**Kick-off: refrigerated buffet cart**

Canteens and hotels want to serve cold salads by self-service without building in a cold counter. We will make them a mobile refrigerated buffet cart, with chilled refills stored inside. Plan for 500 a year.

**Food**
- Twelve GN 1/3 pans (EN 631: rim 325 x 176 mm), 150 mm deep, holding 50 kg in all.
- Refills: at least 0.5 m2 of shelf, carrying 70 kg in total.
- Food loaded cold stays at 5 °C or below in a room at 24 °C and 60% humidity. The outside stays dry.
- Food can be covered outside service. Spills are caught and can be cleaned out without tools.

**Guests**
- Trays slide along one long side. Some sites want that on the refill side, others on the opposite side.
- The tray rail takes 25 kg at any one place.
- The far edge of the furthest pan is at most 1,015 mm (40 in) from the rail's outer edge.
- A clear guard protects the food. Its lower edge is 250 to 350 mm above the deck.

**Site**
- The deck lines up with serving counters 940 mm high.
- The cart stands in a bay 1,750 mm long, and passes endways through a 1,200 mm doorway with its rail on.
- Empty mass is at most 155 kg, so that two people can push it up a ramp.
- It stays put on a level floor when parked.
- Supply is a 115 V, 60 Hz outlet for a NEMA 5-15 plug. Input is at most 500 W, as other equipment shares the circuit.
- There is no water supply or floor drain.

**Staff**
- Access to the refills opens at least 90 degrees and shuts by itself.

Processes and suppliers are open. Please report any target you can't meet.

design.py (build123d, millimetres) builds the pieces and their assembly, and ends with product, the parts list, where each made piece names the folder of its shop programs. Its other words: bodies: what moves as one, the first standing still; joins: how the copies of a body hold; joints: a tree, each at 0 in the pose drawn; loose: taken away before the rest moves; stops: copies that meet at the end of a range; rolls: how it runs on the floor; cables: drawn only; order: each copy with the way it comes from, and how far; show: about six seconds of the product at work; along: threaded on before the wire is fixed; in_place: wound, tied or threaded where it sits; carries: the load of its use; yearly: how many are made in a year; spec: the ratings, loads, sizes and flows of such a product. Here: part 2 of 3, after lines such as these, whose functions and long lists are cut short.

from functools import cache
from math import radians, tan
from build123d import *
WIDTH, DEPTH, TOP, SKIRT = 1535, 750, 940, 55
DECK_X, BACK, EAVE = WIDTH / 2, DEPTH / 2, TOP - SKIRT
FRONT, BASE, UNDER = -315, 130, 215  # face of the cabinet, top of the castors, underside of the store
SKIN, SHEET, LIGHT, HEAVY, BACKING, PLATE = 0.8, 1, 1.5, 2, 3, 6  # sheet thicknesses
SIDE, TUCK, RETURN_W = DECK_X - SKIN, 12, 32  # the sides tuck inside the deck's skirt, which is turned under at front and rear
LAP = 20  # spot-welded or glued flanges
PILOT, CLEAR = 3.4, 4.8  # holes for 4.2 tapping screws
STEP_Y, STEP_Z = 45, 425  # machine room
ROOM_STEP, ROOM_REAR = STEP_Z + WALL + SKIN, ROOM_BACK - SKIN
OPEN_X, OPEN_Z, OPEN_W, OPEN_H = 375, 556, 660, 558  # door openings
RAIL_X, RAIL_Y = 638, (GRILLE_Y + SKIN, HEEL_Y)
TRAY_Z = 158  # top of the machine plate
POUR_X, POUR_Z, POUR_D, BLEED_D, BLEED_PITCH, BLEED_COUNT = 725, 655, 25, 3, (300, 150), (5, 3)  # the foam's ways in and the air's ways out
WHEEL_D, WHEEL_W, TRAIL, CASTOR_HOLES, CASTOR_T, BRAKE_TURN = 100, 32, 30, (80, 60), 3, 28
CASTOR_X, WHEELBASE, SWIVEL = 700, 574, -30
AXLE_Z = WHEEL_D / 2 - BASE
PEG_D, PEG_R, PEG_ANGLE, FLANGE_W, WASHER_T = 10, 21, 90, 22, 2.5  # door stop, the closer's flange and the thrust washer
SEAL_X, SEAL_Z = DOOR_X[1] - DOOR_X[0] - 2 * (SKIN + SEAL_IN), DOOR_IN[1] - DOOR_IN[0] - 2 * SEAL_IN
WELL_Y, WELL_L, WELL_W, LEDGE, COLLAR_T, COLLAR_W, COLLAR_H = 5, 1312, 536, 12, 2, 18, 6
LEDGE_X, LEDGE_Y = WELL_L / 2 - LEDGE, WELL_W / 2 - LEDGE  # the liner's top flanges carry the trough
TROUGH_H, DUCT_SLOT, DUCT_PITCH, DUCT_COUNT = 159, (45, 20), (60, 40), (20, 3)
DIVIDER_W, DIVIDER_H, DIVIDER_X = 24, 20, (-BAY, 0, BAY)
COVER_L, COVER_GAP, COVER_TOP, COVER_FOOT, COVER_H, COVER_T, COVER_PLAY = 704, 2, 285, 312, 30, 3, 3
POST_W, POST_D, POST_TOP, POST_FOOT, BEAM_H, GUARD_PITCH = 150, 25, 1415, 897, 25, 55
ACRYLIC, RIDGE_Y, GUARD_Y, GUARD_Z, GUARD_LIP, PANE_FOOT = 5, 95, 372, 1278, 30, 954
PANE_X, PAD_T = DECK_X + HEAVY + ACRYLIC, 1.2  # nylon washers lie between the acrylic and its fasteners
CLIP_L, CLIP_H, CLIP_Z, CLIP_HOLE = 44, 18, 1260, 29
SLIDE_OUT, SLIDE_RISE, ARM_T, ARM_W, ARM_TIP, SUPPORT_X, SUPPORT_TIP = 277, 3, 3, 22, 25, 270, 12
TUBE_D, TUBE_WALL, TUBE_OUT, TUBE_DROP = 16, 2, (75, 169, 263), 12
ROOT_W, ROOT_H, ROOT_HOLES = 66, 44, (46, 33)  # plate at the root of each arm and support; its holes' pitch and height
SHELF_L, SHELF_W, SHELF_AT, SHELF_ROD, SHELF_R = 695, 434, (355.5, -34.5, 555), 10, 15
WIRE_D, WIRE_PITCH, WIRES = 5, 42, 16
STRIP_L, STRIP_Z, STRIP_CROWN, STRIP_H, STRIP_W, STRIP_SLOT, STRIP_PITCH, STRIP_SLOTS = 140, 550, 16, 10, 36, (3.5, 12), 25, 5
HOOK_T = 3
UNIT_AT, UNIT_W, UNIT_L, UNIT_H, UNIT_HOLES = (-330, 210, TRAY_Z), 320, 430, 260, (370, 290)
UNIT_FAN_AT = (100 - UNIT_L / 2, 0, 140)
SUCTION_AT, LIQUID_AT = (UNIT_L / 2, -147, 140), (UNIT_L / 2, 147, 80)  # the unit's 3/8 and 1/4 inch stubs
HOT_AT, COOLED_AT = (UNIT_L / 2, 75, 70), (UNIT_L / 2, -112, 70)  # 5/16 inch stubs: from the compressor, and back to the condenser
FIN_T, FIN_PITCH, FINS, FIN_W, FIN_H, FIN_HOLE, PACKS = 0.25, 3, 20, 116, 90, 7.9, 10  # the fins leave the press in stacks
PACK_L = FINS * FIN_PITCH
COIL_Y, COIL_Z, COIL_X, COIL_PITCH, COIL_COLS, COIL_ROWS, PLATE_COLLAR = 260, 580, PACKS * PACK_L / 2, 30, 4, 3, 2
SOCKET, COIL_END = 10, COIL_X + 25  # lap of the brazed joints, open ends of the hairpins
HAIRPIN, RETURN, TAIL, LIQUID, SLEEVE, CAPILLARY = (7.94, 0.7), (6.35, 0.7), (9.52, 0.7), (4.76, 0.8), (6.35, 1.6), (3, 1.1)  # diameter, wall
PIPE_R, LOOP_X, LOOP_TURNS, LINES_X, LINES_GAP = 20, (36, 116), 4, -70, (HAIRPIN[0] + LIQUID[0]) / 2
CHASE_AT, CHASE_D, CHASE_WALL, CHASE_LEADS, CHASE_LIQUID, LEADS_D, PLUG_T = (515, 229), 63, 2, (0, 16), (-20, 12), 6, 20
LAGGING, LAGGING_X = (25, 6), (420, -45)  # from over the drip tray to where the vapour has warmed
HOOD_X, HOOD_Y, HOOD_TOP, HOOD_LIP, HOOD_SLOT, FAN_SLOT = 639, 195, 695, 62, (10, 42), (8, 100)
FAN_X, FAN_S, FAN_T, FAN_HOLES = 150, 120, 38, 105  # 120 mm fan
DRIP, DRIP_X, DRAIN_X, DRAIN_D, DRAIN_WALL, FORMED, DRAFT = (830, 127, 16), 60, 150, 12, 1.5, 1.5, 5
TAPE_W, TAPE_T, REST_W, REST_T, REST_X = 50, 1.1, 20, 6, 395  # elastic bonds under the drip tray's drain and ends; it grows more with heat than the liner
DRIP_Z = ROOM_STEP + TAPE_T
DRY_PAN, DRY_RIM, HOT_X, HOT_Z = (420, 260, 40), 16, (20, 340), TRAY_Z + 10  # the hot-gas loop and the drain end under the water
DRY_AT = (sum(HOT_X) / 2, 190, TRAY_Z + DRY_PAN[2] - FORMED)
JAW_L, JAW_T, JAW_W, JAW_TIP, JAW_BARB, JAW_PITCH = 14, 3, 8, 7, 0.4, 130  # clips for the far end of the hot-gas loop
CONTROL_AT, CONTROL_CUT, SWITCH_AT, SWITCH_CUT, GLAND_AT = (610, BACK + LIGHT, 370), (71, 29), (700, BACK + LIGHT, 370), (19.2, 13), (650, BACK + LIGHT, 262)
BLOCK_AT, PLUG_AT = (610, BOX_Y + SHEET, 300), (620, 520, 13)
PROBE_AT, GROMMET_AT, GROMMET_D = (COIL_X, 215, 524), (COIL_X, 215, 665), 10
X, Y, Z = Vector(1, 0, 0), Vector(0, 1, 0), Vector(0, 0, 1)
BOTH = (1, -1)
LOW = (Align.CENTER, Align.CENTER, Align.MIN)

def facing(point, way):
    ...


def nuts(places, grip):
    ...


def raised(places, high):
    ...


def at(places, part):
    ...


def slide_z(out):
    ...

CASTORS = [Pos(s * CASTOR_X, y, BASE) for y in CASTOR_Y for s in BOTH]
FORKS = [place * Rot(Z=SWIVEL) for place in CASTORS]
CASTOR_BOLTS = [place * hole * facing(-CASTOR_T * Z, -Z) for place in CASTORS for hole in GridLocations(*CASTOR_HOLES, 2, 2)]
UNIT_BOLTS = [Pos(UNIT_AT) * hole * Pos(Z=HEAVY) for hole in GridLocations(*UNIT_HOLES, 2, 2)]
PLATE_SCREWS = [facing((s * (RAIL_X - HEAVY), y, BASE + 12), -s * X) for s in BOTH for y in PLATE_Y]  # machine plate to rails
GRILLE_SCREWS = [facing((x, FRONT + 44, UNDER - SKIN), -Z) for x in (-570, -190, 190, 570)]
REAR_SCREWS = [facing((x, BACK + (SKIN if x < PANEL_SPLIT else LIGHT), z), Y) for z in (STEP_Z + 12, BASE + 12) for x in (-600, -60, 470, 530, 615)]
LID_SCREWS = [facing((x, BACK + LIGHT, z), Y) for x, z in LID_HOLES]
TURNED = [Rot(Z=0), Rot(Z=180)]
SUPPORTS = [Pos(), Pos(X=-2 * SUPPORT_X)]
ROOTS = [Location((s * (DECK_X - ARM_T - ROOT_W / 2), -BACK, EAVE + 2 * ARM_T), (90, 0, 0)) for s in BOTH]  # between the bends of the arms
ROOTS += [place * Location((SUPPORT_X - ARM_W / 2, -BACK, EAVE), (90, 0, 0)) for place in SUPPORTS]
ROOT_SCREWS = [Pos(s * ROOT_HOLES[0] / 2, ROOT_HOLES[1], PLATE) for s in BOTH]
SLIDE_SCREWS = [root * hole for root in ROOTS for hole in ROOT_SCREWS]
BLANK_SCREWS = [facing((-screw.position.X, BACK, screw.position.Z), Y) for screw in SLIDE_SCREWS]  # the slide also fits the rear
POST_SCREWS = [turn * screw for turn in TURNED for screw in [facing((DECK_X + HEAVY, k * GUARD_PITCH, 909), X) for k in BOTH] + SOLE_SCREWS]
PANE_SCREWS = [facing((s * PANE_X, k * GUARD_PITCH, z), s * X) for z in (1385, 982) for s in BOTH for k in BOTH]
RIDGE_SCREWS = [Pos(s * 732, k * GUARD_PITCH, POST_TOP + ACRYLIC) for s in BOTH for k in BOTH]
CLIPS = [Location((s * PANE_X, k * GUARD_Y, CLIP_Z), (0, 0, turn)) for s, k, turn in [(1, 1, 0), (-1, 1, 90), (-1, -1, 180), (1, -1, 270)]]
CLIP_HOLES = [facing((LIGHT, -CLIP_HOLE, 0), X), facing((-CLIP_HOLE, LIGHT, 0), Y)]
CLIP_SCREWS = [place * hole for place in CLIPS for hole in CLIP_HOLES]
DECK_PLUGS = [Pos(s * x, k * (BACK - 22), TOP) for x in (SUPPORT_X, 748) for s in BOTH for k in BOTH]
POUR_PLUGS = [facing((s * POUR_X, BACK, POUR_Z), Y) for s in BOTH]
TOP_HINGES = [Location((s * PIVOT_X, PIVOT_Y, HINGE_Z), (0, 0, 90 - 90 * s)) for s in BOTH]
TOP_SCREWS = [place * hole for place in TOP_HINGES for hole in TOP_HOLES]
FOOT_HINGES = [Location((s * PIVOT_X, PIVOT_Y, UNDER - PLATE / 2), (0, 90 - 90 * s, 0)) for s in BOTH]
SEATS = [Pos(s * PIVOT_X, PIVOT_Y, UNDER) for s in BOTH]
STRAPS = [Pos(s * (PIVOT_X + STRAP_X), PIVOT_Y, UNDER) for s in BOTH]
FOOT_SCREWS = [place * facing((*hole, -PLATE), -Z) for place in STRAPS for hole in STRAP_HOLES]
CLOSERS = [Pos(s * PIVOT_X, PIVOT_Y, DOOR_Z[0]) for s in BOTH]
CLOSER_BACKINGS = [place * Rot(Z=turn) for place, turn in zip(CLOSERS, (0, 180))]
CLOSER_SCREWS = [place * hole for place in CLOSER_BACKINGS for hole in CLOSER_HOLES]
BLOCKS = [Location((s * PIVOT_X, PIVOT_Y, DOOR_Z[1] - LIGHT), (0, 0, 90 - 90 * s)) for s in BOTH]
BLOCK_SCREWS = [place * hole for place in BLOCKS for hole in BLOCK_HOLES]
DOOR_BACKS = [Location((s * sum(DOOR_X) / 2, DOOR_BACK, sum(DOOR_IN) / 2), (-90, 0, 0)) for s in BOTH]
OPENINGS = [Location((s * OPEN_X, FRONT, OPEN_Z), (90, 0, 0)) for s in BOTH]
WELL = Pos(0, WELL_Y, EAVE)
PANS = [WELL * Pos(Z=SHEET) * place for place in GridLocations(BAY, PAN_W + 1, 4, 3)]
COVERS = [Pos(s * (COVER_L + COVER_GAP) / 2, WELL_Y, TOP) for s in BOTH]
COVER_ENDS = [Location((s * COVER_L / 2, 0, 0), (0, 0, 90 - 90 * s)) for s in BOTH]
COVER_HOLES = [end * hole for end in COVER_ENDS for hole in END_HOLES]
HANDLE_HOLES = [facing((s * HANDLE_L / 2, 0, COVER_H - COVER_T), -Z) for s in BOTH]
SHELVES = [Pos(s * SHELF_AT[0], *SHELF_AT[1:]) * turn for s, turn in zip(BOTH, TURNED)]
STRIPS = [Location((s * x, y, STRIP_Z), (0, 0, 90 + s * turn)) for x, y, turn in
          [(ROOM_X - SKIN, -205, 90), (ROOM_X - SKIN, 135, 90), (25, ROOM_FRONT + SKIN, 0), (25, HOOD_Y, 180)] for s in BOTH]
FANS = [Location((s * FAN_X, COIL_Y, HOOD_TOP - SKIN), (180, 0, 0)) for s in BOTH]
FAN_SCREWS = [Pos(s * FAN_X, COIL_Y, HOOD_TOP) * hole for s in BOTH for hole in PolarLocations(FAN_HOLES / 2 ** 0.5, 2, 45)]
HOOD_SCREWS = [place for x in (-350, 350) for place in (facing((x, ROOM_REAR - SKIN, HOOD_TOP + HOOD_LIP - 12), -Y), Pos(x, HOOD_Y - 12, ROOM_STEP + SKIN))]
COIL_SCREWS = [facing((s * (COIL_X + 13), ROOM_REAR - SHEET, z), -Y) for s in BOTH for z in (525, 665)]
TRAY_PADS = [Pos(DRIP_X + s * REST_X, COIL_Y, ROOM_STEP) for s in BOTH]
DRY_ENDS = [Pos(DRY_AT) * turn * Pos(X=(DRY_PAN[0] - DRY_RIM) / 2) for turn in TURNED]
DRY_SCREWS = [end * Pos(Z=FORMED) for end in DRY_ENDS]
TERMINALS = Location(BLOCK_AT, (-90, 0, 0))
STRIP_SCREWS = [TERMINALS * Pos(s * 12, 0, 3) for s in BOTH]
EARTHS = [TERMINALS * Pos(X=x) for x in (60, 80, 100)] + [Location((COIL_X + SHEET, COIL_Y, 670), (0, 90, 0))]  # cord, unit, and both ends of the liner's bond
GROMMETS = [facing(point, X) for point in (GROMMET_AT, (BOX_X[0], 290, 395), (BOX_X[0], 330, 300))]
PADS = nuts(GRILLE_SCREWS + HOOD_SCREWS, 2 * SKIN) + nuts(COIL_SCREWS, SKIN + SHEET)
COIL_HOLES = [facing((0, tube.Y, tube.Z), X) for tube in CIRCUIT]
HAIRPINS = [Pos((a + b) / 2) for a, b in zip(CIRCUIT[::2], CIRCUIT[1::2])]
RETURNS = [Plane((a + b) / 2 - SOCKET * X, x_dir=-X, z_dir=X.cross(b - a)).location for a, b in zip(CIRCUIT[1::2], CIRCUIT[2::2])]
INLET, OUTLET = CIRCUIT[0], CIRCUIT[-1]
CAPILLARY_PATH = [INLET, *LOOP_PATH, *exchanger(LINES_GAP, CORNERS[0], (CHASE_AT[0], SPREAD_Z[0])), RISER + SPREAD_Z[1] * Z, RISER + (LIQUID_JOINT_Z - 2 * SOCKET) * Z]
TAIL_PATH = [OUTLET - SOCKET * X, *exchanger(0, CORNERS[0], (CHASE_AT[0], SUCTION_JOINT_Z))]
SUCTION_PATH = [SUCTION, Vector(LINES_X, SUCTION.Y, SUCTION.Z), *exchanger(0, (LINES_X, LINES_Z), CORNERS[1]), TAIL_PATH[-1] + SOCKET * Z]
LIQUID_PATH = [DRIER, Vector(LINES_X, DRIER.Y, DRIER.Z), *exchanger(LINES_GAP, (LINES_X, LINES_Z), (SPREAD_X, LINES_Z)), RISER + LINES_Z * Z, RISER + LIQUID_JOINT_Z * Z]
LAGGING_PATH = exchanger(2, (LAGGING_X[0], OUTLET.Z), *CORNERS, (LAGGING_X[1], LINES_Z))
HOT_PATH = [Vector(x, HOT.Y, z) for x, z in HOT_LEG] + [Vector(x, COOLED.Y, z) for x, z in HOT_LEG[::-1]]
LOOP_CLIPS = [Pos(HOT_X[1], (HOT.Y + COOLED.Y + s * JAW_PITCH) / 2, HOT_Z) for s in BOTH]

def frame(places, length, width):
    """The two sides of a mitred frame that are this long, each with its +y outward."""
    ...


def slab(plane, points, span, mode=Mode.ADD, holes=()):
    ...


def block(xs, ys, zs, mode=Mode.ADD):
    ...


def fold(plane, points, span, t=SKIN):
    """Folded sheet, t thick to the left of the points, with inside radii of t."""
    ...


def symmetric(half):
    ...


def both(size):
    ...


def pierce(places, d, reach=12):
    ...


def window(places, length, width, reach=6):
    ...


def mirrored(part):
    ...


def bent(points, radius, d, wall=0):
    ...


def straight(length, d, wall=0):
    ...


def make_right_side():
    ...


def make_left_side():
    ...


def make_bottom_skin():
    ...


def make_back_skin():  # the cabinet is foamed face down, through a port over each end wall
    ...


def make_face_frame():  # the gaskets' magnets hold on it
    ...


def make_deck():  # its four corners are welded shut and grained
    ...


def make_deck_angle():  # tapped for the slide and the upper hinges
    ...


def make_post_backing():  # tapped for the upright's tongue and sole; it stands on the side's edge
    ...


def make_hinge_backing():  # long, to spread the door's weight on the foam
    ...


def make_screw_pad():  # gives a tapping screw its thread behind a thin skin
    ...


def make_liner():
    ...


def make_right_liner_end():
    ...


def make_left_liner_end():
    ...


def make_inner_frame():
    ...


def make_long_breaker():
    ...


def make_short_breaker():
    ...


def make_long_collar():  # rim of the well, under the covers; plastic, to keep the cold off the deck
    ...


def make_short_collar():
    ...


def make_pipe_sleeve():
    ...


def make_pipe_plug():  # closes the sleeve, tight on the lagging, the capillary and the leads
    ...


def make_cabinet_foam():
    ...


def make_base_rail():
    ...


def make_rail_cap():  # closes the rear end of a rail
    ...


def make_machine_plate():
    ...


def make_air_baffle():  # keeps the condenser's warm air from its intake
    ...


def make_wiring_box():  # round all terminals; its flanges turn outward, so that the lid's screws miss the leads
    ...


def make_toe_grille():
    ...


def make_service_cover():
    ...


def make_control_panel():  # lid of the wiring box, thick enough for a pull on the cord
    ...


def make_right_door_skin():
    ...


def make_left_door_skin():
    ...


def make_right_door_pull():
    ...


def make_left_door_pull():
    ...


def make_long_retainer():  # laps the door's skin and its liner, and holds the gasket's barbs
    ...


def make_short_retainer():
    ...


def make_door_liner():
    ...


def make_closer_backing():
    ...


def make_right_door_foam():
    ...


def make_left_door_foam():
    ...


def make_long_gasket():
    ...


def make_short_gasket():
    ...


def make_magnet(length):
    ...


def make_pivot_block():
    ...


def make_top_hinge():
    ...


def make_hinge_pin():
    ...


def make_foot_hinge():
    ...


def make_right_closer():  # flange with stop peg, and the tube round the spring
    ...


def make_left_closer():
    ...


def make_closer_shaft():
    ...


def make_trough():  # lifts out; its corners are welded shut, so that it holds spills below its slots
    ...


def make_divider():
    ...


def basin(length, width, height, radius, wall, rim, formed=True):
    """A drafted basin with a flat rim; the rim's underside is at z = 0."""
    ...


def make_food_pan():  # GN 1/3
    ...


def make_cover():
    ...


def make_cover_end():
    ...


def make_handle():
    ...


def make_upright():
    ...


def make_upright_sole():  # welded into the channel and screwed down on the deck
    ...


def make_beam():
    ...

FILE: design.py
def make_canopy():
    with BuildPart() as part:
        fold(Plane.YZ, symmetric([(GUARD_Y, GUARD_Z - GUARD_LIP), (GUARD_Y, GUARD_Z), (RIDGE_Y, POST_TOP + ACRYLIC)]), both(PANE_X - 2), ACRYLIC)
        pierce(RIDGE_SCREWS + CLIP_SCREWS, 6.5, 8)
    return part.part

def make_end_pane():
    y = GUARD_Y - ACRYLIC - 1
    with BuildPart() as part:
        slab(Plane.YZ, symmetric([(y, PANE_FOOT), (y, GUARD_Z - 4), (RIDGE_Y - 2, POST_TOP - 1)]), (PANE_X - ACRYLIC, PANE_X))
        pierce(PANE_SCREWS + CLIP_SCREWS, 6.5, 8)
    return part.part


def make_corner_clip():
    with BuildPart() as part:
        fold(Plane.XY, [(LIGHT, LIGHT - CLIP_L), (LIGHT, LIGHT), (LIGHT - CLIP_L, LIGHT)], both(CLIP_H / 2), LIGHT)
        pierce(CLIP_HOLES, 5.5, 4)
    return part.part


# Tray slide

def slide_arm(x, root, drop, tip, flanges):
    """A tapered web with its outer face at x, and flanges toward -x on its top and underside: (width, gap at each end)."""
    nose = Vector(x, -BACK - SLIDE_OUT, slide_z(SLIDE_OUT) - drop)
    corners = [nose, Vector(x, -BACK - root, slide_z(root) - drop), Vector(x, -BACK - root, EAVE), nose - tip * Z]
    edges = [(Plane(a, x_dir=X, z_dir=b - a), (b - a).length) for a, b in zip(corners[::2], corners[1::2])][:len(flanges)]
    with BuildPart() as part:
        slab(Plane.YZ, [(p.Y, p.Z) for p in corners], (x - ARM_T, x))
        for edge, length in edges:  # room for the bends
            slab(edge, [(-5, -5), (5, -5), (5, 2 * ARM_T), (-5, 2 * ARM_T)], (-20, length + 20), Mode.SUBTRACT)
        for (edge, length), (wide, start, end) in zip(edges, flanges):
            fold(edge, [(-wide, 0), (0, 0), (0, 2 * ARM_T + 1)], (start, length - end), ARM_T)
    return part.part


def make_right_slide_arm():  # its web is fillet-welded to the edge of a support plate
    return slide_arm(DECK_X, 0, 0, ARM_TIP, [(ARM_W, 1, 1), (ARM_W, 8, 2)])


def make_left_slide_arm():
    return mirrored(make_right_slide_arm())


def make_slide_support():
    return slide_arm(SUPPORT_X, PLATE, TUBE_DROP + TUBE_D / 2, SUPPORT_TIP, [(ARM_W, 1, 1)])


def make_support_plate():
    with BuildPart() as part:
        with BuildSketch():
            RectangleRounded(ROOT_W, ROOT_H, 2, align=(Align.CENTER, Align.MIN))
        extrude(amount=PLATE)
        pierce(ROOT_SCREWS, 6.6)
    return part.part


def make_slide_tube():
    return straight(WIDTH - 2 * ARM_T, TUBE_D, TUBE_WALL)


# Shelves

RING_X, RING_Y = (SHELF_L - SHELF_ROD) / 2, (SHELF_W - SHELF_ROD) / 2
SHELF_PATH = [(-RING_X, 0.2, 0), *[(s * RING_X, k * RING_Y, 0) for s, k in ((-1, 1), (1, 1), (1, -1), (-1, -1))], (-RING_X, -0.2, 0)]


def make_shelf_frame():  # butt-welded in the middle of its inner end, which bears no load
    return bent(SHELF_PATH, SHELF_R, SHELF_ROD)


def make_shelf_wire():
    return straight(SHELF_W, WIRE_D)


def make_shelf_strip():
    y = STRIP_CROWN / 2 - SHEET
    with BuildPart() as part:
        fold(Plane.XY, [(0, STRIP_W / 2), (0, y), (STRIP_H - SHEET, y), (STRIP_H - SHEET, -y), (0, -y), (0, -STRIP_W / 2)], both(STRIP_L / 2), SHEET)
        window([Location((STRIP_H, 0, 0), (90, 90, 0)) * slot for slot in GridLocations(0, STRIP_PITCH, 1, STRIP_SLOTS)], *STRIP_SLOT, 2)
    return part.part


def make_shelf_clip():
    neck = -STRIP_SLOT[1] / 2
    with BuildPart() as part:  # the hook drops behind the strip, the heel bears on it
        slab(Plane.XZ, [(-5.5, 0), (-5.5, -10), (-LIGHT, -10), (-LIGHT, neck), (0, neck), (0, -18), (4, -18), (21, -5), (21, 4), (17, 4), (17, 0)], both(HOOK_T / 2))
    return part.part


# Cooling

def collars(places, d, wall, high):
    with Locations(*places):
        Cylinder(d / 2 + wall, high, align=LOW)
    pierce(places, d, high)


def make_fin_pack():
    with BuildPart() as part:
        with Locations(*[(0, 0, k * FIN_PITCH) for k in range(FINS)]):
            Box(FIN_W, FIN_H, FIN_T, align=LOW)
        with GridLocations(FIN_W - FIN_T, 0, 2, 1):
            Box(FIN_T, FIN_H, PACK_L, align=LOW)  # the fins' flanges close the front and the rear
        collars(GridLocations(COIL_PITCH, COIL_PITCH, COIL_COLS, COIL_ROWS).locations, FIN_HOLE, FIN_T, PACK_L)  # each reaches the next fin
    return part.part


def u_tube(leg, size):
    r = COIL_PITCH / 2
    with BuildPart() as part:
        with BuildLine() as path:
            Line((0, r), (-leg, r))
            ThreePointArc((-leg, r), (-leg - r, 0), (-leg, -r))
            Line((-leg, -r), (0, -r))
        with BuildSketch(Plane((0, r, 0), z_dir=X)):
            Circle(size[0] / 2)
            Circle(size[0] / 2 - size[1], mode=Mode.SUBTRACT)
        sweep(path=path.line)
    return part.part


HAIRPIN_LEG, RETURN_LEG = COIL_END + COIL_X + 5, SOCKET + 4


def make_hairpin():  # laced loose, then a bullet expands each leg into the collars; all of it is drawn at the expanded size
    return u_tube(HAIRPIN_LEG, HAIRPIN)


def make_return_bend():
    return u_tube(RETURN_LEG, RETURN)


def flat_coil_plate():
    with BuildPart() as part:
        fold(Plane.XY, [(COIL_X + 24, ROOM_REAR), (COIL_X, ROOM_REAR), (COIL_X, HOOD_Y + 2)], (ROOM_STEP + DRIP[2] + 4, HOOD_TOP - 3), SHEET)
        pierce([Pos(X=COIL_X) * hole for hole in COIL_HOLES], FIN_HOLE)
        pierce(COIL_SCREWS, CLEAR)
        pierce([facing(PROBE_AT, X), GROMMETS[0]], GROMMET_D)
        pierce(EARTHS, 4.5)
    return part.part


def make_right_coil_plate():  # the hairpins are expanded into its collars
    with BuildPart() as part:
        add(flat_coil_plate())
        collars([Pos(X=COIL_X) * hole for hole in COIL_HOLES], FIN_HOLE, SHEET / 2, SHEET + PLATE_COLLAR)
    return part.part


def make_left_coil_plate():
    return mirrored(make_right_coil_plate())


def make_inlet_sleeve():
    return straight(2 * SOCKET, *SLEEVE)

def make_capillary():
    return bent(CAPILLARY_PATH, PIPE_R, *CAPILLARY)


def make_suction_tail():
    return bent(TAIL_PATH, PIPE_R, *TAIL)


def make_suction_line():
    return bent(SUCTION_PATH, PIPE_R, *HAIRPIN)


def make_liquid_line():
    return bent(LIQUID_PATH, PIPE_R, *LIQUID)

def make_hot_gas_loop():  # dries the melt water; stainless against its food acids, and silver-brazed to the copper stubs
    return bent(HOT_PATH, PIPE_R, *RETURN)


def make_pipe_lagging():  # its slit closes round the capillary and the liquid line where they leave it
    with BuildPart() as part:
        add(bent(LAGGING_PATH, PIPE_R, *LAGGING))
        add([bent(CAPILLARY_PATH[-4:], PIPE_R, CAPILLARY[0]), bent(LIQUID_PATH, PIPE_R, LIQUID[0])], mode=Mode.SUBTRACT)
    return part.part


def make_coil_hood():
    bend = 2 * SKIN
    with BuildPart() as part:
        fold(Plane.YZ, [(ROOM_REAR - SKIN, HOOD_TOP + HOOD_LIP), (ROOM_REAR - SKIN, HOOD_TOP), (HOOD_Y, HOOD_TOP), (HOOD_Y, ROOM_STEP + SKIN), (HOOD_Y - 22, ROOM_STEP + SKIN)], both(HOOD_X - bend))
        fold(Plane.XY, [(-HOOD_X, ROOM_REAR - 1), (-HOOD_X, HOOD_Y), (HOOD_X, HOOD_Y), (HOOD_X, ROOM_REAR - 1)], (ROOM_STEP + bend, HOOD_TOP - bend))
        pierce(FAN_SCREWS, 4.5)
        pierce(HOOD_SCREWS, CLEAR)
        window([fan * slot for fan in FANS for slot in GridLocations(11, 0, 9, 1)], *FAN_SLOT)  # finger guards
        window([Location((s * 172, HOOD_Y, ROOM_STEP + 37), (90, 0, 0)) * slot for s in BOTH for slot in GridLocations(12.5, 0, 20, 1)], *HOOD_SLOT)  # return air
    return part.part


def make_air_duct():  # closes the room over the fans against the trough, so that their air must pass the pans
    x, y, rear, floor = HOOD_X + SKIN, HOOD_Y - SKIN, ROOM_REAR - 1, EAVE - TROUGH_H - 1
    with BuildPart() as part:
        fold(Plane.XY, [(-x, rear), (-x, y), (x, y), (x, rear)], (HOOD_TOP - LAP, floor))
        for s in BOTH:
            block((s * HOOD_X, s * x), (WELL_Y + LEDGE_Y, rear), (floor, EAVE - 3))
    return part.part


def formed_drip_tray():  # its floor falls from the pads at both ends to a land round the drain
    drain, end = DRAIN_X - DRIP_X, REST_X - REST_W / 2
    deep, shallow = [basin(*DRIP[:2], DRIP[2] - rise, 12, FORMED, 3) for rise in (0, REST_T - TAPE_T)]
    low, high = section(deep, Plane.YZ), section(shallow, Plane.YZ)
    with BuildPart() as part:
        add(shallow)
        block(both(end), both(DRIP[1]), both(DRIP[2]), Mode.SUBTRACT)
        extrude(Pos(X=drain) * low, TAPE_W / 2, both=True)
        for s in BOTH:
            loft([Pos(X=drain + s * TAPE_W / 2) * low, Pos(X=s * end) * high], ruled=True)
    return part.part


def make_drip_tray():
    with BuildPart() as part:
        add(formed_drip_tray())
        pierce([Pos(X=DRAIN_X - DRIP_X)], DRAIN_D + 0.1, DRIP[2])
    return part.part


def make_tray_tape():  # it also seals round the drain's hole in the liner
    with BuildPart() as part:
        Box(TAPE_W, TAPE_W, TAPE_T, align=LOW)
        pierce([Pos()], DRAIN_D)
    return part.part


def make_tray_pad():
    with BuildPart() as part:
        Box(REST_W, TAPE_W, REST_T, align=LOW)
    return part.part


def make_drain_tube():
    return straight(DRIP_Z + FORMED - HOT_Z, DRAIN_D, DRAIN_WALL)


def formed_drying_pan():
    return basin(*DRY_PAN, 20, FORMED, DRY_RIM)


def make_drying_pan():
    with BuildPart() as part:
        add(formed_drying_pan())
        pierce([end.position - Vector(DRY_AT) for end in DRY_ENDS], CLEAR)
    return part.part


def make_loop_clip():  # hot-plate welded on the pan's floor, in a jig; the loop snaps in as it is pushed into its stubs
    r, floor, back = RETURN[0] / 2, TRAY_Z + FORMED - HOT_Z, -JAW_L - 2 * JAW_T
    with BuildPart() as part:
        with BuildSketch(Plane.XZ):
            Polygon((back, floor), (JAW_TIP, floor), (JAW_TIP, -r - 1), (r, -r), (0, -r), (0, r - JAW_BARB), (r, r - JAW_BARB), (JAW_TIP, r + 1),
                    (JAW_TIP, r + JAW_T), (back, r + JAW_T), align=None)
            Circle(r, mode=Mode.SUBTRACT)
            with Locations((-JAW_L / 2 - 1, r - 1)):
                SlotOverall(JAW_L, 2, mode=Mode.SUBTRACT)  # lets the upper jaw spring
        extrude(amount=JAW_W / 2, both=True)
    return part.part


def make_pan_bracket():  # the pan's rim is screwed on it
    floor = TRAY_Z - DRY_AT[2] + SHEET
    with BuildPart() as part:
        fold(Plane.XZ, [(12 + LAP, floor), (12, floor), (12, 0), (-6, 0)], both(LAP), SHEET)
        pierce([Pos()], PILOT)
    return part.part


# Bought units

def make_relay_box():  # on the compressor's terminals
    with BuildPart() as part:
        block((105, 143), both(31), (120, 176))
    return part.part


def make_condensing_unit():  # base, condenser with its shroud and fan motor, compressor on rubber feet, drier and stubs
    front = -UNIT_L / 2
    with BuildPart() as part:
        fold(Plane.YZ, symmetric([(-UNIT_W / 2, 0), (30 - UNIT_W / 2, 0), (30 - UNIT_W / 2, 18)]), both(UNIT_L / 2), HEAVY)
        pierce(GridLocations(*UNIT_HOLES, 2, 2).locations, 8.5)
        block((front, front + 119), both(120), (20, UNIT_H))
        window([Pos(front, 0, UNIT_FAN_AT[2]) * slot for slot in GridLocations(0, 15, 1, 14)], 240, 10, 112)  # fins before the fan, guard behind it
        with Locations(facing(UNIT_FAN_AT, X)):
            Cylinder(104, 32, mode=Mode.SUBTRACT)
            with Locations((0, 0, 16)):
                Cylinder(38, 44, align=LOW)
            Cylinder(3, 34)
        with BuildPart() as pot:
            with BuildSketch(Plane((37, 0, 36))):
                Ellipse(80, 102)
            extrude(amount=180)
            fillet(pot.edges().filter_by(GeomType.ELLIPSE), 28)
        with Locations((37, 0, 20)), GridLocations(70, 100, 2, 2):
            Cylinder(10, 22, align=LOW)
        add(make_relay_box(), mode=Mode.SUBTRACT)
        for start, stub, d, bore in (((37, -90), SUCTION_AT, 9.5, HAIRPIN[0]), ((front + 80, 110), LIQUID_AT, 6.4, LIQUID[0])):
            add(bent([(*start, stub[2]), (start[0], *stub[1:]), stub], 12, d))
            pierce([facing(stub, X)], bore + 0.15, 3 * SOCKET)
        for start, stub in ((60, HOT_AT), (front + 110, COOLED_AT)):
            add(facing(stub, -X) * straight(stub[0] - start, 7.9))
            pierce([facing(stub, X)], RETURN[0] + 0.15, 3 * SOCKET)
        with Locations(facing((17, *LIQUID_AT[1:]), X)):
            Cylinder(10, 90)
    return part.part


def make_rotor(d, hub, high, bore):
    with BuildPart() as part:
        with PolarLocations(d / 4, 5), Locations(Rot(X=30)):
            Box(d / 2 - 6, d / 5, 1.5)
        Cylinder(hub / 2, high)
        pierce([Pos()], bore + 0.2, high)
    return part.part


def make_fan_frame():
    with BuildPart() as part:
        with BuildSketch(Plane.XY, Plane.XY.offset(FAN_T - 5)):
            RectangleRounded(FAN_S, FAN_S, 6)
        extrude(amount=5)
        Cylinder(FAN_S / 2 - 0.2, FAN_T, align=LOW)
        pierce([Pos()], 115, FAN_T)
        with GridLocations(FAN_HOLES, FAN_HOLES, 2, 2):
            Box(8, 8, FAN_T, align=LOW)
            Hole(2.15, FAN_T)
        with PolarLocations(0, 2, angular_range=180):
            Box(117, 5, 5, align=LOW)
        Cylinder(32, 5, align=LOW)
        Cylinder(2, FAN_T - 2, align=LOW)
    return part.part


def make_castor_plate():
    with BuildPart() as part:
        with BuildSketch():
            RectangleRounded(100, 85, 8)
        extrude(amount=-CASTOR_T)
        pierce(GridLocations(*CASTOR_HOLES, 2, 2).locations, 9)
        with Locations((0, 0, -10)):
            Cylinder(30, 7, align=LOW)  # ball race
        with Locations((0, 0, -17)):
            Cylinder(6, 7, align=LOW)  # king pin
    return part.part


AXLE = Location((TRAIL, 0, AXLE_Z), (90, 0, 0))


def make_castor_fork():
    with BuildPart() as part:
        fold(Plane.YZ, [(23, AXLE_Z - 14), (23, -12), (-23, -12), (-23, AXLE_Z - 14)], (-32, 46), 2.5)
        slab(Plane.XZ, [(-32, 0), (-32, -28), (TRAIL - 14, AXLE_Z - 8), (TRAIL, AXLE_Z - 14), (TRAIL + 14, AXLE_Z - 8), (TRAIL + 14, -24), (32, 0)], both(30), Mode.INTERSECT)
        with Locations((0, 0, -12)):
            Cylinder(30, 2, align=LOW)
        pierce([Pos()], 12.2, 18)
        block((TRAIL - 9, TRAIL + 9), (-25, -23), (AXLE_Z - 9, -30))  # brake shoe
        with Locations(AXLE):
            Cylinder(5, 58)
            with Locations((0, 14, 25)):
                Cylinder(2, 3, align=LOW)  # stop pin of the lever
        with BuildSketch(Plane(AXLE).offset(28), Plane(AXLE).offset(-29)):
            RegularPolygon(8, 6, major_radius=False)
        extrude(amount=6)
    return part.part


def make_castor_wheel():
    with BuildPart() as part:
        with Locations(AXLE):
            Cylinder(WHEEL_D / 2, WHEEL_W)
        fillet(part.edges().filter_by(GeomType.CIRCLE), 6)
        pierce([AXLE * Pos(Z=s * WHEEL_W / 2) for s in BOTH], 78, 8)
        with Locations(AXLE):
            Cylinder(11, 40)
            with PolarLocations(0, 2, angular_range=180):
                Box(80, 3, WHEEL_W - 6)
        pierce([AXLE], 10.2, 30)
    return part.part


def make_brake_lever():
    with BuildPart() as part:
        with BuildSketch(Plane(AXLE).offset(25.2)):
            Polygon((-44, 2), (-40, -8), (8, -18), (50, 14), (48, 24), (14, 20), (-12, 20), (-18, 6), align=None)
            SlotArc(Edge.make_circle(14, start_angle=90, end_angle=90 + BRAKE_TURN), 4, mode=Mode.SUBTRACT)
            Circle(5.1, mode=Mode.SUBTRACT)
        extrude(amount=2.5)
        with Locations(AXLE * Location((-32, 2.5, 34), (0, 0, 9)), AXLE * Location((37, 21.5, 34), (0, 0, 7))):
            Box(24, 2.5, 16)  # treads
    return part.part


def panel_part(bezel, high, cut, deep):
    """A part that snaps into a cut-out of the control panel."""
    with BuildPart() as part:
        Box(*bezel, high, align=LOW)
        block(both(cut[0] / 2 - 0.1), both(cut[1] / 2 - 0.15), (-deep, 0))
        slab(Plane.XZ, symmetric([(cut[0] / 2 + 0.4, -LIGHT), (cut[0] / 2 - 0.1, -6)]), both(cut[1] / 4))
    return part.part


def make_controller():
    return panel_part((78, 35), 7, CONTROL_CUT, 60)


def make_display():
    with BuildPart() as part:
        block((-28, 10), both(8), (7, 7.3))
    return part.part


def make_switch():
    with BuildPart() as part:
        add(panel_part((21, 15), 2, SWITCH_CUT, 12.5))
        slab(Plane.XZ, [(-8, 2), (8, 2), (8, 5), (-8, 2.5)], both(5))
        with Locations((0, 0, -16), (7, 0, -16)):
            Box(0.8, 4.8, 8)
    return part.part


def make_terminal_block():
    with BuildPart() as part:
        Box(47, 8, 3, align=LOW)
        with GridLocations(12, 0, 4, 1):
            Box(6, 20, 14, align=LOW)
        pierce([Pos(X=s * 12) for s in BOTH], 3.2)
    return part.part


def make_earth_lug():
    with BuildPart() as part:
        Cylinder(4.25, 0.8, align=LOW)
        block(both(2), (0, 8), (0, 0.8))
        block(both(2), (7, 16), (0, 4))
        pierce([Pos()], 4.3)
    return part.part


def make_probe():
    with BuildPart() as part:
        Cylinder(3, 30)
    return part.part


def make_plug():  # NEMA 5-15P
    with BuildPart() as part:
        with BuildSketch():
            RectangleRounded(26, 26, 8)
        extrude(amount=26)
        Cylinder(6, 46, align=LOW)
        with Locations((-6.35, 5, -8.75), (6.35, 5, -8.75)):
            Box(1.52, 6.35, 17.5)
        with Locations((0, -6.9, -10.3)):
            Cylinder(2.38, 20.6)
    return part.part


def make_gland():
    with BuildPart() as part:
        with BuildSketch():
            RegularPolygon(9.5, 6, major_radius=False)
        extrude(amount=5.5)
        with Locations((0, 0, -7)):
            Cylinder(8, 30, align=LOW)
        pierce([Pos()], 8.4, 30)
    return part.part


def make_grommet(hole, bore):
    with BuildPart() as part:
        with BuildSketch(Plane.XZ):
            Polygon((bore / 2, -2), (hole / 2 + 1.5, -2), (hole / 2 + 1.5, 0), (hole / 2, 0), (hole / 2, SHEET), (hole / 2 + 1.5, SHEET), (hole / 2 + 1.5, SHEET + 2), (bore / 2, SHEET + 2), align=None)
        revolve(axis=Axis.Z)
    return part.part


def make_hole_plug(hole, head):
    r = hole / 2
    with BuildPart() as part:
        with BuildSketch(Plane.XZ):
            Polygon((0, 1.5), (0, -1), (r - 1.1, -1), (r - 1.1, -9), (r - 0.5, -9), (r + 0.3, -SKIN), (r - 0.05, -SKIN), (r - 0.05, 0), (head / 2, 0), (head / 2, 1.2), align=None)
        revolve(axis=Axis.Z)
    return part.part


def make_screw(d, length, head, high):
    with BuildPart() as part:
        with BuildSketch(Plane.XZ):
            Polygon((0, high), (0, -length), (d / 2, -length), (d / 2, 0), (head / 2, 0), (head / 2, 0.3 * high), (0.3 * head, high), align=None)
        revolve(axis=Axis.Z)
        with BuildSketch(Plane.XY.offset(high)):
            RegularPolygon(0.3 * d, 6, major_radius=False)
        extrude(amount=-0.6 * high, mode=Mode.SUBTRACT)
    return part.part


def make_hexagon(d, flats, high, length=0):
    """A bolt, or without a length a nut."""
    with BuildPart() as part:
        with BuildSketch():
            RegularPolygon(flats / 2, 6, major_radius=False)
        extrude(amount=high)
        with Locations((0, 0, -length)):
            Cylinder(d / 2, length or high, align=LOW, mode=Mode.ADD if length else Mode.SUBTRACT)
    return part.part


def make_lock_nut():  # M5, with a nylon ring
    with BuildPart() as part:
        add(make_hexagon(5, 8, 4.7))
        collars([Pos(Z=4.7)], 5, 1.25, 1.5)
    return part.part


if __name__ == "__main__":
    m5, m6, tapping = make_screw(5, 16, 9.5, 2.75), make_screw(6, 12, 10.5, 3.3), make_screw(4.2, 9.5, 8, 3.5)
    bolt, m8_nut, m5_nut, m4_nut = make_hexagon(8, 13, 5.3, 16), make_hexagon(8, 13, 6.8), make_lock_nut(), make_hexagon(4, 7, 3.2)
    pad = straight(PAD_T, 15, 4.85)
    assembly = Compound(children=[
        Pos() * make_right_side(),  # Right side-1
        Pos() * make_left_side(),  # Left side-1
        Pos() * make_bottom_skin(),  # Bottom skin-1
        Pos() * make_back_skin(),  # Back skin-1
        Pos() * make_face_frame(),  # Face frame-1
        Pos() * make_deck(),  # Deck-1
        *at(TURNED, make_deck_angle()),  # Deck angle
        *at(TURNED, make_post_backing()),  # Post backing
        *at(STRAPS, make_hinge_backing()),  # Hinge backing
        *at(PADS, make_screw_pad()),  # Screw pad
        Pos() * make_liner(),  # Liner-1
        Pos() * make_right_liner_end(),  # Right liner end-1
        Pos() * make_left_liner_end(),  # Left liner end-1
        Pos() * make_inner_frame(),  # Inner frame-1
        *at(frame(OPENINGS, OPEN_W, OPEN_H), make_long_breaker()),  # Long breaker
        *at(frame(OPENINGS, OPEN_H, OPEN_W), make_short_breaker()),  # Short breaker
        *at(frame([WELL], WELL_L, WELL_W), make_long_collar()),  # Long collar
        *at(frame([WELL], WELL_W, WELL_L), make_short_collar()),  # Short collar
        Pos(*CHASE_AT, STEP_Z - 3) * make_pipe_sleeve(),  # Pipe sleeve-1
        Pos(*CHASE_AT, ROOM_STEP - PLUG_T) * make_pipe_plug(),  # Pipe plug-1
        Pos() * make_cabinet_foam(),  # Cabinet foam-1
        *at(DECK_PLUGS, make_hole_plug(10, 13)),  # Deck plug
        *at(POUR_PLUGS, make_hole_plug(POUR_D, 30)),  # Pour plug
        *at([Location((s * CASTOR_X, sum(RAIL_Y) / 2, BASE), (0, 0, 90 - 90 * s)) for s in BOTH], make_base_rail()),  # Base rail
        *at([Pos(X=s * (SIDE + RAIL_X) / 2) for s in BOTH], make_rail_cap()),  # Rail cap
        Pos() * make_machine_plate(),  # Machine plate-1
        *at(PLATE_SCREWS, tapping),  # Plate screw
        Pos() * make_air_baffle(),  # Air baffle-1
        Pos() * make_wiring_box(),  # Wiring box-1
        Pos() * make_toe_grille(),  # Toe grille-1
        *at(GRILLE_SCREWS, tapping),  # Grille screw
        Pos() * make_service_cover(),  # Service cover-1
        Pos() * make_control_panel(),  # Control panel-1
        *at(REAR_SCREWS, tapping),  # Rear screw
        *at(LID_SCREWS, tapping),  # Lid screw
        *at(CASTORS, make_castor_plate()),  # Castor plate
        *at(FORKS, make_castor_fork()),  # Castor fork
        *at(FORKS, make_castor_wheel()),  # Castor wheel
        *at(FORKS[:2], make_brake_lever()),  # Brake lever
        *at(CASTOR_BOLTS, bolt),  # Castor bolt
        *at(nuts(CASTOR_BOLTS, CASTOR_T + HEAVY), m8_nut),  # Castor nut
        Pos() * make_right_door_skin(),  # Right door skin-1
        Pos() * make_left_door_skin(),  # Left door skin-1
        Pos() * make_right_door_pull(),  # Right door pull-1
        Pos() * make_left_door_pull(),  # Left door pull-1
        Pos() * make_right_door_foam(),  # Right door foam-1
        Pos() * make_left_door_foam(),  # Left door foam-1

        *at(DOOR_BACKS, make_door_liner()),  # Door liner
        *at(frame(DOOR_BACKS, SEAL_X, SEAL_Z), make_long_retainer()),  # Long retainer
        *at(frame(DOOR_BACKS, SEAL_Z, SEAL_X), make_short_retainer()),  # Short retainer
        *at(frame(DOOR_BACKS, SEAL_X, SEAL_Z), make_long_gasket()),  # Long gasket
        *at(frame(DOOR_BACKS, SEAL_Z, SEAL_X), make_short_gasket()),  # Short gasket

        *at(frame(DOOR_BACKS, SEAL_X, SEAL_Z), make_magnet(SEAL_X)),  # Long magnet
        *at(frame(DOOR_BACKS, SEAL_Z, SEAL_X), make_magnet(SEAL_Z)),  # Short magnet
        *at(BLOCKS, make_pivot_block()),  # Pivot block
        *at(BLOCK_SCREWS, make_screw(4.2, 13, 8, 3.5)),  # Block screw
        *at(CLOSER_BACKINGS, make_closer_backing()),  # Closer backing
        CLOSERS[0] * make_right_closer(),  # Right closer-1
        CLOSERS[1] * make_left_closer(),  # Left closer-1
        *at(SEATS, make_closer_shaft()),  # Closer shaft
        *at(SEATS, straight(WASHER_T, 24, 5.5)),  # Door washer
        *at(CLOSER_SCREWS, tapping),  # Closer screw
        *at(TOP_HINGES, make_top_hinge()),  # Top hinge
        *at(TOP_HINGES, make_hinge_pin()),  # Hinge pin
        *at(TOP_SCREWS, m6),  # Top hinge screw
        *at(FOOT_HINGES, make_foot_hinge()),  # Foot hinge
        *at(FOOT_SCREWS, m6),  # Foot hinge screw
        Pos(UNIT_AT) * make_condensing_unit(),  # Condensing unit-1
        Pos(UNIT_AT) * make_relay_box(),  # Relay box-1
        Pos(UNIT_AT) * facing(UNIT_FAN_AT, X) * make_rotor(200, 48, 22, 6),  # Condenser fan-1
        *at(UNIT_BOLTS, bolt),  # Unit bolt
        *at(nuts(UNIT_BOLTS, 2 * HEAVY), m8_nut),  # Unit nut
        *at([Plane((k * PACK_L - COIL_X, COIL_Y, COIL_Z), x_dir=Y, z_dir=X).location for k in range(PACKS)], make_fin_pack()),  # Fin pack
        *at(HAIRPINS, make_hairpin()),  # Hairpin
        *at(RETURNS, make_return_bend()),  # Return bend
        Pos() * make_right_coil_plate(),  # Right coil plate-1
        Pos() * make_left_coil_plate(),  # Left coil plate-1
        *at(COIL_SCREWS, tapping),  # Coil screw
        facing(INLET - SOCKET * X, X) * make_inlet_sleeve(),  # Inlet sleeve-1
        Pos() * make_capillary(),  # Capillary-1
        Pos() * make_suction_tail(),  # Suction tail-1
        Pos() * make_suction_line(),  # Suction line-1
        Pos() * make_liquid_line(),  # Liquid line-1
        Pos() * make_hot_gas_loop(),  # Hot gas loop-1
        Pos() * make_pipe_lagging(),  # Pipe lagging-1
        Pos(DRIP_X, COIL_Y, DRIP_Z + DRIP[2] - FORMED) * make_drip_tray(),  # Drip tray-1
        Pos(DRAIN_X, COIL_Y, ROOM_STEP) * make_tray_tape(),  # Tray tape-1
        *at(TRAY_PADS, make_tray_pad()),  # Tray pad
        facing((DRAIN_X, COIL_Y, DRIP_Z + FORMED), -Z) * make_drain_tube(),  # Drain tube-1
        Pos(DRY_AT) * make_drying_pan(),  # Drying pan-1
        *at(LOOP_CLIPS, make_loop_clip()),  # Loop clip
        *at(DRY_ENDS, make_pan_bracket()),  # Pan bracket
        *at(DRY_SCREWS, tapping),  # Pan screw
        Pos() * make_coil_hood(),  # Coil hood-1
        Pos() * make_air_duct(),  # Air duct-1
        *at(HOOD_SCREWS, tapping),  # Hood screw
        *at(FANS, make_fan_frame()),  # Fan frame
        *at([fan * Pos(Z=21) for fan in FANS], make_rotor(112, 64, 30, 4)),  # Fan rotor
        *at(FAN_SCREWS, make_screw(4, 45, 8, 3.1)),  # Fan screw
        *at(nuts(FAN_SCREWS, SKIN + FAN_T), m4_nut),  # Fan nut
        Location(CONTROL_AT, (-90, 0, 0)) * make_controller(),  # Controller-1
        Location(CONTROL_AT, (-90, 0, 0)) * make_display(),  # Display-1
        Location(SWITCH_AT, (-90, 0, 0)) * make_switch(),  # Mains switch-1
        facing(GLAND_AT, Y) * make_gland(),  # Cord gland-1
        *at(nuts([facing(GLAND_AT, Y)], LIGHT), make_hexagon(16, 22, 5)),  # Gland nut
        TERMINALS * make_terminal_block(),  # Terminal block-1
        *at(STRIP_SCREWS, make_screw(2.9, 9.5, 5.5, 2.4)),  # Terminal screw
        *at(EARTHS, make_earth_lug()),  # Earth lug
        *at(raised(EARTHS, 0.8), make_screw(4, 8, 7.6, 2.2)),  # Earth screw
        *at(nuts(EARTHS, SHEET), straight(0.5, 8, 1.85)),  # Earth washer
        *at(nuts(EARTHS, SHEET + 0.5), m4_nut),  # Earth nut
        facing(PROBE_AT, X) * make_probe(),  # Probe-1
        facing(PROBE_AT, X) * make_grommet(GROMMET_D, 5.8),  # Probe grommet-1
        *at(GROMMETS, make_grommet(GROMMET_D, 7)),  # Lead grommet
        Location(PLUG_AT, (90, 0, 0)) * make_plug(),  # Mains plug-1
        *at(STRIPS, make_shelf_strip()),  # Shelf strip
        *at([strip * Pos(X=STRIP_H) for strip in STRIPS], make_shelf_clip()),  # Shelf clip
        *at(SHELVES, make_shelf_frame()),  # Shelf frame
        *at([shelf * wire * facing((0, -SHELF_W / 2, (SHELF_ROD + WIRE_D) / 2), Y) for shelf in SHELVES for wire in GridLocations(WIRE_PITCH, 0, WIRES, 1)], make_shelf_wire()),  # Shelf wire
        WELL * make_trough(),  # Trough-1
        *at([WELL * Pos(X=x) for x in DIVIDER_X], make_divider()),  # Divider
        *at(PANS, make_food_pan()),  # Food pan
        *at(COVERS, make_cover()),  # Cover
        *at([cover * end for cover in COVERS for end in COVER_ENDS], make_cover_end()),  # Cover end
        *at([cover * hole for cover in COVERS for hole in COVER_HOLES], make_screw(4, 8, 7.6, 2.2)),  # Cover screw
        *at([cover * Pos(Z=COVER_H) for cover in COVERS], make_handle()),  # Handle
        *at([cover * hole for cover in COVERS for hole in HANDLE_HOLES], make_screw(5, 12, 9.5, 2.75)),  # Handle screw
        *at(TURNED, make_upright()),  # Upright
        *at(TURNED, make_upright_sole()),  # Upright sole
        *at(POST_SCREWS, m6),  # Upright screw
        Pos() * make_beam(),  # Beam-1
        *at(TURNED, make_end_pane()),  # End pane
        *at(PANE_SCREWS, pad),  # Pane washer
        *at(raised(PANE_SCREWS, PAD_T), make_screw(5, 20, 9.5, 2.75)),  # Pane screw
        *at(nuts(PANE_SCREWS[:4], ACRYLIC + HEAVY + LIGHT) + nuts(PANE_SCREWS[4:], ACRYLIC + HEAVY), m5_nut),  # Pane nut
        Pos() * make_canopy(),  # Canopy-1
        *at(RIDGE_SCREWS, pad),  # Ridge washer
        *at(raised(RIDGE_SCREWS, PAD_T), m5),  # Ridge screw
        *at(nuts(RIDGE_SCREWS, ACRYLIC + LIGHT), m5_nut),  # Ridge nut
        *at(CLIPS, make_corner_clip()),  # Corner clip
        *at(CLIP_SCREWS, m5),  # Clip screw
        *at(nuts(CLIP_SCREWS, ACRYLIC + LIGHT), pad),  # Clip washer
        *at(nuts(CLIP_SCREWS, ACRYLIC + LIGHT + PAD_T), m5_nut),  # Clip nut
        Pos() * make_right_slide_arm(),  # Right slide arm-1
        Pos() * make_left_slide_arm(),  # Left slide arm-1
        *at(SUPPORTS, make_slide_support()),  # Slide support
        *at(ROOTS, make_support_plate()),  # Support plate
        *at([facing((ARM_T - DECK_X, -BACK - out, slide_z(out) - TUBE_DROP), X) for out in TUBE_OUT], make_slide_tube()),  # Slide tube
        *at(SLIDE_SCREWS, m6),  # Slide screw
        *at(BLANK_SCREWS, m6),  # Blank screw
    ])


def copies(name, count):
    return [f"{name}-{k + 1}" for k in range(count)]


def made(material, finish, *names):
    return {name: {"folder": name.lower().replace(" ", "_"), "material": material, "finish": finish} for name in names}


def bought(sold_as, *names, **words):
    return {name: {"bought": sold_as, **words} for name in names}


def join(kind, firsts, seconds):
    """Pairs two lists of copies in turn; a list of one is paired with all of the other."""
    count = max(len(firsts), len(seconds))
    return [[firsts[k * len(firsts) // count], seconds[k * len(seconds) // count], kind] for k in range(count)]


def one(*names):
    return [f"{name}-1" for name in names]


def put(names, *moves):
    if len(moves) == 1:
        return {"put": names, "from": list(moves[0].normalized()), "travel": moves[0].length}
    return {"put": names, "path": [list(move) for move in moves]} if moves else {"put": names}


def each(names, *moves):
    return [put([name], *moves) for name in names]


def driven(name, places, travel=30, only=slice(None)):
    """Screws go in along their axes, those of one direction in one step."""
    ways = {}
    for copy, place in list(zip(copies(name, len(places)), places))[only]:
        ways.setdefault(tuple(round(v) for v in place.z_axis.direction), []).append(copy)
    return [put(names, Vector(way) * travel) for way, names in ways.items()]


def built(name, steps, *moves):
    return [{"group": name, "steps": steps}, put(["@" + name], *moves)]


def hinge(name, on, place, axis, **words):
    return {"name": name, "type": "hinge", "on": on, "moves": name, "at": list(place.position), "axis": list(axis), **words}


def lead(d, colour, *points):
    points = [Vector(p) for p in points]
    ways = [b - a for a, b in zip(points[:1] + points, points[1:] + points[-1:])]
    return {"d": d, "finish": colour + " plastic", "through": [["cabinet", list(p), list(w.normalized())] for p, w in zip(points, ways)]}


def wired(colour, pole, *points):
    """A lead from one pole of the terminal block."""
    return lead(2.2, colour, POLES[pole] + 10 * Z, POLES[pole] + Vector(0, 8, 30), *points)


def bundled(route, across, along):
    """A lead's own place in a bundle, through holes along x and z."""
    return [Vector(p) + Vector(across, along, across) for p in route]


def door(side, k):
    """The copies of one door, their joins, and the steps that build and hang it."""
    skin, pull, foam, body = one(*[f"{side} {name}" for name in ("door skin", "door pull", "door foam", "closer")])
    liner, pivot, backing, shaft = [f"{name}-{k + 1}" for name in ("Door liner", "Pivot block", "Closer backing", "Closer shaft")]
    pair = slice(2 * k, 2 * k + 2)
    retainers, gaskets, magnets = [copies("Long " + name, 4)[pair] + copies("Short " + name, 4)[pair] for name in ("retainer", "gasket", "magnet")]
    screws = copies("Block screw", 4)[pair] + copies("Closer screw", 4)[pair]
    joins = [[skin, pull, "weld"], *join("glue", [foam], [skin, liner, backing, *retainers]), *join("snap", retainers, gaskets), *join("press", gaskets, magnets),
             *join("weld", gaskets[:1], gaskets[2:]), *join("weld", gaskets[1:2], gaskets[2:])]
    steps = [put([skin]), put([backing], 50 * Y), put([pull], 60 * Z), put([pivot], BOTH[k] * 80 * X), *driven("Block screw", BLOCK_SCREWS, only=pair),
             put([body, shaft], -170 * Z), *driven("Closer screw", CLOSER_SCREWS, only=pair), put([liner], 40 * Y), *each(retainers, 40 * Y),
             {"put": [foam], "in_place": "poured"}]
    lengths = [built(gasket.lower(), [put([gasket]), put([magnet], 800 * way)], 40 * Y) for gasket, magnet, way in zip(gaskets, magnets, (X, X, Z, Z))]
    steps += built(side + " gasket", sum(lengths, []), 40 * Y)
    return [skin, pull, foam, liner, pivot, backing, body, *retainers, *gaskets, *magnets, *screws], joins, built(side + " door", steps, -22 * Z, -400 * Y)


def cover(k):
    ends, screws, grips = copies("Cover end", 4)[2 * k:2 * k + 2], copies("Cover screw", 12)[6 * k:6 * k + 6], copies("Handle screw", 4)[2 * k:2 * k + 2]
    sheet, handle = f"Cover-{k + 1}", f"Handle-{k + 1}"
    steps = [put([sheet]), put(ends, -50 * Z), put(screws, 30 * Z), put([handle], 30 * Z), put(grips, -50 * Z)]
    return [sheet, handle, *ends, *screws, *grips], built(f"cover {k + 1}", steps, 60 * Z, -900 * Y)


def shelf(k):
    ring, wires = f"Shelf frame-{k + 1}", copies("Shelf wire", 2 * WIRES)[WIRES * k:WIRES * (k + 1)]
    return wires, join("weld", [ring], wires), built(f"shelf {k + 1}", [put([ring]), put(wires, 30 * Z)], 140 * Z, 8 * Y - BOTH[k] * 70 * X, 500 * Z)


DOORS, LIDS, RACKS = [door("Right", 0), door("Left", 1)], [cover(0), cover(1)], [shelf(0), shelf(1)]
STEEL, ZINC = "stainless steel", "zinc steel"
CASTOR = "swivel castor, 100 x 32 black polyurethane wheel, plate 100 x 85, 150 kg, the front ones with side brake"
UNIT = "refrigeration condensing unit R290, 115 V, 550 W at -10 C, input 295 W, with sealed overload protector and stubs for a hot-gas loop"
FAN = "mains axial fan 120 x 120 x 38, 115 V 20 W, 185 m3/h, moisture-proof"
CLOSER = "spring cartridge hinge with stop peg for a refrigerator door, right and left, self-closing from every angle with at least 0.5 N m, without hold-open"
CONTROLLER = "digital refrigeration controller 71 x 29, 115 V 3 W, timed defrost, sealed relay 16 A approved for R290"
FOAM = "two-component polyurethane resin, poured in place, that rises to a rigid foam of 40 kg/m3"
SIDES, RAILS, ENDS, LEDGES = one("Right side", "Left side"), copies("Base rail", 2), one("Right liner end", "Left liner end"), one("Liner", "Inner frame")
BREAKERS, COLLARS = copies("Long breaker", 4) + copies("Short breaker", 4), copies("Long collar", 2) + copies("Short collar", 2)
BACKINGS, SCREW_PADS = copies("Deck angle", 2) + copies("Post backing", 2) + copies("Hinge backing", 2), copies("Screw pad", 12)
PINS, BENDS, SLATS, HOOKS, TUBES = copies("Hairpin", len(HAIRPINS)), copies("Return bend", len(RETURNS)), copies("Shelf strip", 8), copies("Shelf clip", 8), copies("Slide tube", 3)
ARMS, CARTRIDGES = one("Right slide arm", "Left slide arm") + copies("Slide support", 2), one("Right closer", "Left closer")
ROOT_PLATES = copies("Support plate", len(ROOTS))
STACKS, PLATES, CAPS, BRACKETS = copies("Fin pack", PACKS), one("Right coil plate", "Left coil plate"), copies("Rail cap", 2), copies("Pan bracket", 2)
BUSHES, BONDS = one("Probe grommet") + copies("Lead grommet", 3), [copies("Earth " + name, 4) for name in ("lug", "screw", "washer", "nut")]
POLES = [(TERMINALS * Pos(x, 0, 7)).position for x in (-18, -6, 6, 18)]  # live, neutral, switched live, compressor
LUGS = [(place * Pos(0, 16, 2)).position for place in EARTHS]
CORD_END = Vector(GLAND_AT) - 45 * Y
CONTROL_PINS = [Vector(CONTROL_AT) + Vector(x, -60, 0) for x in (24, 8, -8, -24)]
SWITCH_PINS = [Vector(SWITCH_AT) + Vector(x, -20, 0) for x in (0, 7)]
UNIT_PINS = [Vector(UNIT_AT) + Vector(143, y, 148) for y in (-12, 0, 12)]
FAN_PINS = [place.position + Vector(s * FAN_S / 2, -40, 2 - FAN_T) for place in FANS for s in BOTH]
PROBE_END = Vector(PROBE_AT) + 15 * X
TO_FANS, TO_STORE, TO_UNIT = [[place.position + x * X for x in (16, 4, -4, -16)] for place in GROMMETS]

TO_STORE += [Vector(*CHASE_AT, z) + Vector(CHASE_LEADS) for z in (STEP_Z - 15, STEP_Z + 10, ROOM_STEP, ROOM_STEP + 20)]
TO_UNIT += [(-100, 320, 330)]
# Slack in the wiring box lets the control panel come off with its leads on; the cord's earth is the last core to go taut
CORD_SLACK = [(630, 300, 270), (610, 315, 295), (595, 345, 275), (615, 330, 245)]
PANEL_SLACK = [(620, 305, 345), (610, 335, 325), (615, 300, 315), (620, 285, 360)]
PROBE_SLACK = [(575, 285, 360), (585, 290, 340), (605, 300, 340), (610, 290, 370)]

product = {
    "name": "Refrigerated salad bar, 60 inch",
    "yearly": 500,

    "pieces": {
        **made("stainless steel 430", STEEL, "Right side", "Left side", "Face frame", "Toe grille", "Right door skin", "Left door skin", "Right door pull", "Left door pull"),
